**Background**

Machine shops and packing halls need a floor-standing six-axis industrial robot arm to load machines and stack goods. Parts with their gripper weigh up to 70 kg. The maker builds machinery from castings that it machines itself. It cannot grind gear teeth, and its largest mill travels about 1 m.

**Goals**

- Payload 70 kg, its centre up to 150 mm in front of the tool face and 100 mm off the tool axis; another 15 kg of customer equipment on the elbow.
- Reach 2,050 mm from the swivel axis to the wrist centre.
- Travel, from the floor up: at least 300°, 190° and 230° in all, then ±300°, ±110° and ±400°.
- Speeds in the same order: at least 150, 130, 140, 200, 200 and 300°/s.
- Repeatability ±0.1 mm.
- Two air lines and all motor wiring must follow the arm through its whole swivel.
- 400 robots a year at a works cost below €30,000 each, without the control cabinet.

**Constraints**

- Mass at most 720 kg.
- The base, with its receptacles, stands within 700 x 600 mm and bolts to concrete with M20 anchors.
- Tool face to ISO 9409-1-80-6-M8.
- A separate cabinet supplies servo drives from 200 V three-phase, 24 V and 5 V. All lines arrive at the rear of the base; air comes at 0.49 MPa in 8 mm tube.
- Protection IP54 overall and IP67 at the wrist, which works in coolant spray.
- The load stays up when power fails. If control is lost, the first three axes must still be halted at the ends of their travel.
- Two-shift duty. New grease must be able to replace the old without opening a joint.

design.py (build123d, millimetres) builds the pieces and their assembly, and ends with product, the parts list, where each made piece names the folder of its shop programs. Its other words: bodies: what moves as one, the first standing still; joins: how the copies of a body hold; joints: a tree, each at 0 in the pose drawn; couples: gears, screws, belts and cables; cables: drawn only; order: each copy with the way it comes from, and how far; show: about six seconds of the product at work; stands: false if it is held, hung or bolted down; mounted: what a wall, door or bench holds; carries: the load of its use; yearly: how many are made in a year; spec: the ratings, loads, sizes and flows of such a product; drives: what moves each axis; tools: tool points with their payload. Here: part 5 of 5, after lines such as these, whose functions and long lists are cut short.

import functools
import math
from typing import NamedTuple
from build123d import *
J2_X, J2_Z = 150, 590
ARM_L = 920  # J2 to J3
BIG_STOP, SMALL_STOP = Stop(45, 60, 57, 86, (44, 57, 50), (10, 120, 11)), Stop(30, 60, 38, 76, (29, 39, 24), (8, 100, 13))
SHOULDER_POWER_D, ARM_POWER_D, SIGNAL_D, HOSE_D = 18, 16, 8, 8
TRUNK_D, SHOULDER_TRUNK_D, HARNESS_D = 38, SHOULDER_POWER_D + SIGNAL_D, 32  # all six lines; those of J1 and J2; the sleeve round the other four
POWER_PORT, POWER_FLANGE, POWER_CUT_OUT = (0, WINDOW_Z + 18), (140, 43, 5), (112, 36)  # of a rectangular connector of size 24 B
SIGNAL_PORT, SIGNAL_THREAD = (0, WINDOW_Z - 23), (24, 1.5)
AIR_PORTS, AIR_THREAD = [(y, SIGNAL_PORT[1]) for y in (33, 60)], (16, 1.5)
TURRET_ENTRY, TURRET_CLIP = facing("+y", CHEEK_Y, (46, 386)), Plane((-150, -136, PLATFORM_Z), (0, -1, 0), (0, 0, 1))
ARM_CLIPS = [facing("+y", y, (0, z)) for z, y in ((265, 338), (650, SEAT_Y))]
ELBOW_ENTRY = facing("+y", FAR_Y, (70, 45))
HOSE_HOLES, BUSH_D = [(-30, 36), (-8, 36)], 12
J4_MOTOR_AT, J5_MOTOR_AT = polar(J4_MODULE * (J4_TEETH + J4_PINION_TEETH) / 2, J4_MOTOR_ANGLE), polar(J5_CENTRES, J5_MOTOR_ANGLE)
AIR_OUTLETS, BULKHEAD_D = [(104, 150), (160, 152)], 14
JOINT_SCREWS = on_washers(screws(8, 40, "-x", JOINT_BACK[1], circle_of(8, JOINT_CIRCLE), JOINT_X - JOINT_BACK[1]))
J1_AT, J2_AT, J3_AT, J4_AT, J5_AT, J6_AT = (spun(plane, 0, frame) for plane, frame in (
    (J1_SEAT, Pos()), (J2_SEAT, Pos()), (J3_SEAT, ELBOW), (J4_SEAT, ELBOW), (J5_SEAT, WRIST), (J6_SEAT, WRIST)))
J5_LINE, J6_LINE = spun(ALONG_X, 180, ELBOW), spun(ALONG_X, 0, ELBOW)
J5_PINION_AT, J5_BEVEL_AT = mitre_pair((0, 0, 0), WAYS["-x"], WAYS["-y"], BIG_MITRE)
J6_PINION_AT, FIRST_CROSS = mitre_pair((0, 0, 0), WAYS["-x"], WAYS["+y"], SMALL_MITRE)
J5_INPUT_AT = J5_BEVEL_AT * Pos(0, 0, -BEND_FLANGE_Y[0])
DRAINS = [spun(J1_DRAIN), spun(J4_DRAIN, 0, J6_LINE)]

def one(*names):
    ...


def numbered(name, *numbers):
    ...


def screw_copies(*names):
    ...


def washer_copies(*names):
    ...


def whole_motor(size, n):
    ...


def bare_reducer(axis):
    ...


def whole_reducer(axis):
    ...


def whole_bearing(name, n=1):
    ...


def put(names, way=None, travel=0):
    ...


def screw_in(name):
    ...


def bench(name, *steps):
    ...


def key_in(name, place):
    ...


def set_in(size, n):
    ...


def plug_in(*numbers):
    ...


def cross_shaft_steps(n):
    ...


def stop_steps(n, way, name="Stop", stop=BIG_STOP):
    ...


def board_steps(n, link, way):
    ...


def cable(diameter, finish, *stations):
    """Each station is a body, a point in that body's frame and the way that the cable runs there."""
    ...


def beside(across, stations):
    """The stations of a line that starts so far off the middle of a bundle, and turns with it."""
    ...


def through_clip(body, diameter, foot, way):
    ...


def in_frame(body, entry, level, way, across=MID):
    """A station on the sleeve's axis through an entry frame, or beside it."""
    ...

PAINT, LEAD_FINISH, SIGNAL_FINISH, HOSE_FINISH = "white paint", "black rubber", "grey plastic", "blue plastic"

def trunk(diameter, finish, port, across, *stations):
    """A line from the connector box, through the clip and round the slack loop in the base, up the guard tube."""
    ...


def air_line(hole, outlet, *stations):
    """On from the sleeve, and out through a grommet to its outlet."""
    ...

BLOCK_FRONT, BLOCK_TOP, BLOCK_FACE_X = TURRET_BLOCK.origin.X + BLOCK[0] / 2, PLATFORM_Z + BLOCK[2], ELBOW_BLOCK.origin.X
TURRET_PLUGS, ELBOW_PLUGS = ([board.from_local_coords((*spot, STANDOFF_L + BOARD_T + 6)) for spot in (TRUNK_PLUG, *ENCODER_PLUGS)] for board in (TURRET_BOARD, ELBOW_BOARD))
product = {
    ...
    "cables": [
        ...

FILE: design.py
        trunk(SIGNAL_D, SIGNAL_FINISH, (-4, SIGNAL_PORT[1]), (-11.5, -8.5), ("turret", (6, -16, 337), (0.1, 0, 1)), ("turret", (2, -50, 367), (-0.4, -1, 0)), ("turret", (-73, -101, 356), (-1, -0.5, 0)),
              *beside((0, 9, 0), through_clip("turret", SHOULDER_TRUNK_D, TURRET_CLIP, "-x")), ("turret", (BLOCK_FRONT, -127, 358), "-x")),
        trunk(ARM_POWER_D, LEAD_FINISH, (12, POWER_PORT[1]), (8.5, 5.5), ("turret", (-4, 15, 351), (0.6, 0, 1)), in_frame("turret", TURRET_ENTRY, 0, "+y", (-5, -2.5))),
        trunk(SIGNAL_D, SIGNAL_FINISH, (4, SIGNAL_PORT[1]), (-4, -12), ("turret", (15, -7, 336), "+z"), in_frame("turret", TURRET_ENTRY, 0, "+y", (7.5, -4.5))),
        trunk(HOSE_D, HOSE_FINISH, AIR_PORTS[0], (4.5, -12), ("turret", (15, 3, 336), "+z"), in_frame("turret", TURRET_ENTRY, 0, "+y", (8, 5))),
        trunk(HOSE_D, HOSE_FINISH, AIR_PORTS[1], (12, -7), ("turret", (11, 13, 335), "+z"), in_frame("turret", TURRET_ENTRY, 0, "+y", (0, 9.5))),
        cable(13, LEAD_FINISH, ("turret", (-232, -160, BLOCK_TOP), "+z"), ("turret", (-205, -172, 470), (0.5, 0, 0.87)), ("turret", (-170, -108, 531), "+y")),
        cable(13, LEAD_FINISH, ("turret", (BLOCK_FRONT, -118, 388), "+x"), ("turret", (-90, -104, 412), "+x"), ("turret", (-10, -112, 416), "+x"), ("turret", (70, -112, 411), "+x"),
              ("turret", (J2_X, -156, 470), "+z"), ("turret", (J2_X, -156, 482), "+z")),
        cable(SIGNAL_D, SIGNAL_FINISH, ("turret", (-280, -110, 388), "+y"), ("turret", (-290, -62, 394), "+y"), ("turret", TURRET_PLUGS[0], "-z")),
        cable(6, SIGNAL_FINISH, ("turret", TURRET_PLUGS[1], "+z"), ("turret", (-305, -40, 530), (0, -0.5, 0.87)), ("turret", (-215, -104, 572), "+x"), ("turret", (-170, -60, 572), "+y")),
        cable(6, SIGNAL_FINISH, ("turret", TURRET_PLUGS[2], "+z"), ("turret", (-290, -50, 424), "-y"), ("turret", (-240, -100, 422), "+x"), ("turret", (-76, -98, 424), "+x"),
              ("turret", (60, -92, 424), "+x"), ("turret", (176, -165, 440), "-y"), ("turret", (J2_X, -206, 500), "+z"), ("turret", (J2_X, -206, 530), "+z")),
        cable(HARNESS_D, LEAD_FINISH, in_frame("turret", TURRET_ENTRY, 0, "+y"), in_frame("turret", TURRET_ENTRY, 215, "+y"), ("turret", (92, 412, 496), (0.3, 0, 1)),
              ("lower arm", (-8, 385, 90), (0.1, -0.2, 1)), *[station for foot in ARM_CLIPS for station in through_clip("lower arm", HARNESS_D, foot, "+z")],
              ("lower arm", (8, 385, ARM_L - 70), (0.15, 0.55, 0.8)), ("elbow", (50, 442, -76), (0.5, -0.1, 1)),
              in_frame("elbow", ELBOW_ENTRY, 180, "-y"), in_frame("elbow", ELBOW_ENTRY, 0, "-y")),
        cable(ARM_POWER_D, LEAD_FINISH, in_frame("elbow", ELBOW_ENTRY, 0, "-y", (5.5, 0)), ("elbow", (40, 93, 34), (-1, 0, -0.3)), ("elbow", (BLOCK_FACE_X, 92, -12), "-x")),
        cable(SIGNAL_D, SIGNAL_FINISH, in_frame("elbow", ELBOW_ENTRY, 0, "-y", (-4.5, 8.5)), ("elbow", (46, 109, 28), (-1, 0, -0.3)), ("elbow", (BLOCK_FACE_X, 112, -12), "-x")),
        air_line(HOSE_HOLES[0], AIR_OUTLETS[0], in_frame("elbow", ELBOW_ENTRY, 0, "-y", (-4.5, -8.5)), ("elbow", (24, 96, 45), (-1, 0, -0.15))),
        air_line(HOSE_HOLES[1], AIR_OUTLETS[1], in_frame("elbow", ELBOW_ENTRY, 0, "-y", (-9.5, 0)), ("elbow", (32, 104, 42), (-1, 0, -0.1))),
        cable(11, LEAD_FINISH, ("elbow", (-134, 80, -38), "-z"), ("elbow", (-138, 43, -75), "-y"), ("elbow", (-132, -60, -66), (0.2, -1, 0.1)), ("elbow", (-40, -136, -56), "+x"),
              ("elbow", (0, -176, -61), (0, -1, -0.3)), ("elbow", (0, -200, -66), "-y")),

        cable(9, LEAD_FINISH, ("elbow", (-100, 72, 22), "+z"), ("elbow", (-90, 36, 76), (0.3, -0.75, 0.6)), ("elbow", (-40, 1, J4_MOTOR_AT[1]), "+x"), ("elbow", (-22, 1, J4_MOTOR_AT[1]), "+x")),
        cable(9, LEAD_FINISH, ("elbow", (-134, 59, -12), "-y"), ("elbow", (-134, -62, -24), "-y"), ("elbow", (-96, J5_MOTOR_AT[0], -28), "+x"), ("elbow", (-78, J5_MOTOR_AT[0], -28), "+x")),
        cable(9, LEAD_FINISH, ("elbow", (-128, 59, -30), "-y"), ("elbow", (-120, 22, -46), (0.45, -0.75, -0.5)), ("elbow", (-78, 0, -59), "+x")),
        cable(SIGNAL_D, SIGNAL_FINISH, ("elbow", (-136, 72, 22), "+z"), ("elbow", (-150, 10, 98), (0, -1, 0.2)), ("elbow", ELBOW_PLUGS[0], "+x")),
        cable(6, SIGNAL_FINISH, ("elbow", ELBOW_PLUGS[2], "-x"), ("elbow", (-150, -70, 70), "-z"), ("elbow", (-140, -112, -20), (0.3, -0.3, -1)), ("elbow", (-59, -139, -42), "+x"),
              ("elbow", (-12, -177, -47), (-0.1, -1, 0)), ("elbow", (-14, -234, -51), (0, -1, -0.1)), ("elbow", (0, -259, -88), "-z")),
        cable(6, SIGNAL_FINISH, ("elbow", ELBOW_PLUGS[4], "-x"), ("elbow", (-142, -22, 118), (0, 0.95, 0.3)), ("elbow", (-104, 22, J4_MOTOR_AT[1] + 8), "+x"), ("elbow", (-54, 24, J4_MOTOR_AT[1]), "+x")),
        cable(6, SIGNAL_FINISH, ("elbow", ELBOW_PLUGS[1], "-x"), ("elbow", (-144, -88, 76), "-z"), ("elbow", (-140, -99, 20), "-z"), ("elbow", (-110, J5_MOTOR_AT[0], -5), "+x")),
        cable(6, SIGNAL_FINISH, ("elbow", ELBOW_PLUGS[3], "-x"), ("elbow", (-146, -50, 74), (0, 0.3, -0.95)), ("elbow", (-146, -12, -12), (0, 0.3, -0.95)), ("elbow", (-110, 0, -36), "+x")),
    ],
    "order": [
        bench("J1 reducer", put(whole_reducer("J1")), put("Large dowel-1", "-z", 20), put("J1 gear-1", "+z", 30), screw_in("J1 gear screw"), put(whole_bearing("J1 gear"), "+z", 20)),
        bench("foot", put("Base-1"), put("Drain plug-1", "+y", 15)),
        bench("guard", put("Guard tube-1"), put("Guard bush-1", "-z", 20), put("Guard bush-2", "+z", 20)),
        bench("swivel", put("Turret-1"), put("Guard tube seal-1", "-z", 90), put("@J1 reducer", "-z", 80), screw_in("J1 case screw"),
              *stop_steps(1, "-z"), screw_in("J1 stop screw"), put("@foot", "-z", 40), screw_in("J1 carrier screw"), put("@guard", "-z", 360),
              put("Base clip-1", "-z", 130), screw_in("Base clip screw")),
        put("@swivel"),
        bench("box", put("Connector box-1"), put(one("Power receptacle", "Signal receptacle") + numbered("Air inlet", 1, 2), "-x", 20), screw_in("Receptacle screw"), screw_in("Earth screw")),
        put("@box", "-x", 30), screw_in("Box screw"),
        bench("J1 motor", put(whole_motor("Large", 1)), put("J1 pinion-1", "-z", 35), put("Large end washer-1", "-z", 10), screw_in("J1 pinion screw")),
        put("@J1 motor", "+z", 420), screw_in("J1 motor screw"), *board_steps(1, "Turret", "+z"), put("Turret clip-1", "+z", 20), screw_in("Turret clip screw"),
        put("Grease nipple-1", "+z", 20), *plug_in(1), put("Entry frame-1", "+y", 20), screw_in("Turret frame screw"),
        bench("J2 motor", put(whole_motor("Large", 2)), put("J2 reducer input-1", "+y", 35), screw_in("J2 input screw")),
        bench("J2 reducer", put(bare_reducer("J2")), put("Large dowel-2", "+y", 20)),
        put("@J2 reducer", "+y", 60), screw_in("J2 case screw"), put("@J2 motor", "-y", 320), screw_in("J2 motor screw"),
        *stop_steps(2, "+y"), *stop_steps(3, "+y"), screw_in("J2 stop screw"),
        put("Lower arm-1", "+y", 40), screw_in("J2 carrier screw"),
        bench("J3 motor", put(whole_motor("Medium", 1)), put("J3 reducer input-1", "+y", 35), screw_in("J3 input screw")),
        bench("J3 reducer", put(bare_reducer("J3")), put("Carrier dowel-1", "+y", 15)),
        bench("elbow", put("Elbow housing-1"), put(whole_bearing("J3 input"), "+y", 70), put("Circlip-3", "+y", 65), put("@J3 reducer", "+y", 60), screw_in("J3 case screw"),
              *stop_steps(1, "+y", "J3 stop", SMALL_STOP), screw_in("J3 stop screw"),
              put("@J3 motor", "-y", 390), screw_in("J3 motor screw"), put(["Entry frame-2", *numbered("Hose grommet", 1, 2)], "+y", 15), screw_in("Elbow frame screw"), *plug_in(2)),
        put("@elbow", "-y", 40), screw_in("J3 carrier screw"), put(numbered("Grease nipple", 2, 3), "+y", 130),
        bench("J4 motor", put(whole_motor("Small", 1)), put("J4 pinion-1", "+x", 25), put("Small end washer-1", "+x", 10), screw_in("J4 pinion screw")),
        bench("J5 motor", put("Motor plate-1"), put(whole_motor("Small", 2), "-x", 45), screw_in("J5 motor screw"), put("J5 motor pulley-1", "+x", 35),
              put("Small end washer-2", "+x", 10), screw_in("J5 pulley screw")),
        bench("J6 motor", put(whole_motor("Small", 3)), put("Motor coupling-1", "+x", 25), set_in("Small", 5)),
        bench("J5 input", put("J5 input shaft-1"), put(whole_bearing("Rear"), "-x", 55), key_in("Flat key-1", J5_LINE)),
        bench("wrist drives", put("Gear plate-1"), put(numbered("Plate dowel", 1, 2) + numbered("Block dowel", 1, 2), "-x", 15), put(numbered("Case dowel", 1, 2), "+x", 15),
              put("@J5 input", "+x", 75), put("Input shaft seal-1", "+x", 170), put("J5 shaft pulley-1", "-x", 45), set_in("Large", 1), put("J5 belt-1", "-x", 35),
              put("Motor block-1", "-x", 60), screw_in("Motor block screw"), put("@J5 motor", "-x", 65), screw_in("Jack screw"),
              put(washer_copies("Motor plate screw"), "-x", 10), screw_in("Motor plate screw"), put("@J6 motor", "-x", 65), screw_in("J6 motor screw"), put("@J4 motor", "-x", 50), screw_in("J4 motor screw")),
        put("@wrist drives", "+x", 260), screw_in("Gear plate screw"), put("Access plug-1", "+z", 15), *board_steps(2, "Elbow", "-x"),
        bench("J4 dowel", put(whole_reducer("J4")), put("Carrier dowel-2", "+x", 15)),
        bench("J4 reducer", put("Gear case-1"), put("@J4 dowel", "-x", 110), screw_in("J4 case screw"), put("J4 gear-1", "-x", 30), screw_in("J4 gear screw"),
              put(whole_bearing("J4 gear"), "-x", 20), put("Grease nipple-4", "-y", 20)),
        put("@J4 reducer", "+x", 180), put(washer_copies("Gear case screw"), "+x", 20), screw_in("Gear case screw"),
        bench("hub", put("Forearm hub-1"), put("Hub seal-1", "-x", 15), put("Forearm dowel-1", "+x", 15), put("Drain plug-2", tuple(Plane(DRAINS[1]).z_dir), 15)),
        put("@hub", "+x", 85), screw_in("J4 carrier screw"), put(whole_bearing("Hub"), "+x", 60), put("Forearm-1", "+x", 55),
        put(washer_copies("Forearm screw"), "+x", 15), screw_in("Forearm screw"),
        bench("J6 pinion", put("J6 pinion shaft-1"), put(whole_bearing("Centre", 1), "+x", 30), put("Small shim-1", "+x", 20), key_in("Square key-2", J6_PINION_AT),
              put("J6 mitre gear-1", "+x", 25), set_in("Small", 1)),
        bench("pinion shafts", put("J5 pinion shaft-1"), put(whole_bearing("Neck", 1), "+x", 45), key_in("Flat key-2", J5_PINION_AT), put("J5 mitre pinion-1", "+x", 45), set_in("Large", 2),
              put("@J6 pinion", "+x", 220), put(whole_bearing("Centre", 2), "-x", 45), put("Centre seal-1", "-x", 40)),
        bench("J5 reducer", put(whole_reducer("J5")), put("Carrier dowel-3", "-y", 15), put("Large shim-1", "+y", 30), key_in("Stub key-1", J5_INPUT_AT),
              put("J5 mitre gear-1", "+y", 30), set_in("Large", 3)),
        bench("J6 reducer", put(whole_reducer("J6")), put("Small dowel-1", "+x", 15), put("Small shim-4", "-x", 25), key_in("Square key-8", J6_AT),
              put("J6 mitre gear-4", "-x", 25), set_in("Small", 4)),
        bench("idler", put("J6 idler-1"), put(whole_bearing("Idler", 1), "-y", 10), put(whole_bearing("Idler", 2), "+y", 10)),
        bench("hand", put("Tilt housing-1"), put(numbered("Bend dowel", 1, 2), "-y", 15), *plug_in(4, 5, 6), *cross_shaft_steps(2),
              put(whole_bearing("Yoke"), "-y", 30), put("Yoke seal-1", "-y", 20),
              put("@J6 reducer", "+x", 45), screw_in("J6 case screw"), put("Tool flange-1", "+x", 15), screw_in("J6 carrier screw"), *plug_in(8)),
        bench("wrist", put("Wrist body-1"), put("Forearm dowel-2", "-x", 15), *plug_in(3), put("@pinion shafts", "-x", 165), put("Neck seal-1", "-x", 95), put(whole_bearing("Neck", 2), "-x", 85),
              put("@J5 reducer", "-y", 45), screw_in("J5 case screw"),
              *cross_shaft_steps(1), put("Seal track-1", "+y", 55), put("@hand", "+y", 180),
              put("Bend arm-1", "-y", 35), screw_in("J5 carrier screw"), screw_in("Bend arm screw"), *plug_in(7), put("Bend cap-1", "-y", 15), screw_in("Cap screw"),
              put(numbered("J6 gear", 1, 2), "+y", 30), put(numbered("J6 gear washer", 1, 2), "+y", 15), screw_in("J6 gear screw"),
              put("Idler post-1", "+y", 40), screw_in("Post screw"), put("@idler", "+y", 30), put("Idler washer-1", "+y", 15), screw_in("Idler screw"),
              put("Yoke gasket-1", "+y", 15), put("Yoke cover-1", "+y", 15), screw_in("Yoke cover screw"),
              key_in("Square key-3", J6_PINION_AT), put("Wrist coupling-1", "-x", 30), set_in("Small", 6),
              bench("J6 shaft", put("J6 drive shaft-1"), key_in("Square key-1", J6_LINE)), put("@J6 shaft", "-x", 25), set_in("Small", 7),
              key_in("Flat key-3", J5_PINION_AT), put("J5 drive tube-1", "-x", 720), set_in("Large", 4), set_in("Large", 5)),
        put("@wrist", "+x", 730),  # with both of its shafts, whose cones find their splines while the two motors are turned slowly
        *[{"put": [copy], "path": [[-50, 0, 0], [0, place.origin.Y, place.origin.Z]]}
          for copy, place in zip(washer_copies("Wrist screw") + screw_copies("Wrist screw"), 2 * JOINT_SCREWS.seats)],
        bench("bracket", put("Air bracket-1"), put(numbered("Air outlet", 1, 2), "+z", 25), put(numbered("Bulkhead nut", 1, 2), "-z", 20)),
        put("@bracket", "+z", 170), screw_in("Bracket screw"),
        put("Rear cover-1", "-x", 60), screw_in("Rear cover screw"), put("J3 cover-1", "-y", 100), screw_in("J3 cover screw"),
        put(numbered("Arm cover", 1, 2), "+y", 15), screw_in("Shoulder cover screw"), screw_in("Head cover screw"),
        put(numbered("Harness clip", 1, 2), "+y", 20), screw_in("Clip screw"),
        put("J2 cover-1", "-y", 60), screw_in("J2 cover screw"),
        put("Hood seal-1", "+z", 110), {"put": ["Hood-1"], "path": [[-3, 0, 0], [0, 0, 260]]}, screw_in("Hood screw"),
    ],
    "show": [
        {"move": {"J1": -85, "J2": -28, "J3": 4, "J5": -66}, "seconds": 1.2},
        {"move": {"J2": -50, "J3": 2, "J5": -42, "J6": 45}, "seconds": 0.7},
        {"move": {"J2": -12, "J3": 8, "J5": -86}, "seconds": 0.8},
        {"move": {"J1": 85, "J6": 215}, "seconds": 1.4},
        {"move": {"J2": -34, "J3": 34, "J4": 90, "J5": 50, "J6": -90}, "seconds": 1.2},
        {"move": {"J1": 0, "J2": 0, "J3": 0, "J4": 0, "J5": 0, "J6": 0}, "seconds": 1.2},
    ],
    "stands": False,
    "mounted": ["Base-1"],
    "spec": {"grams": 640000, "ip": 54, "mates": [["Tool flange-1", "PCD 80"]]},  # IP67 at the wrist, and the air runs in tubes that stand among the cables
}
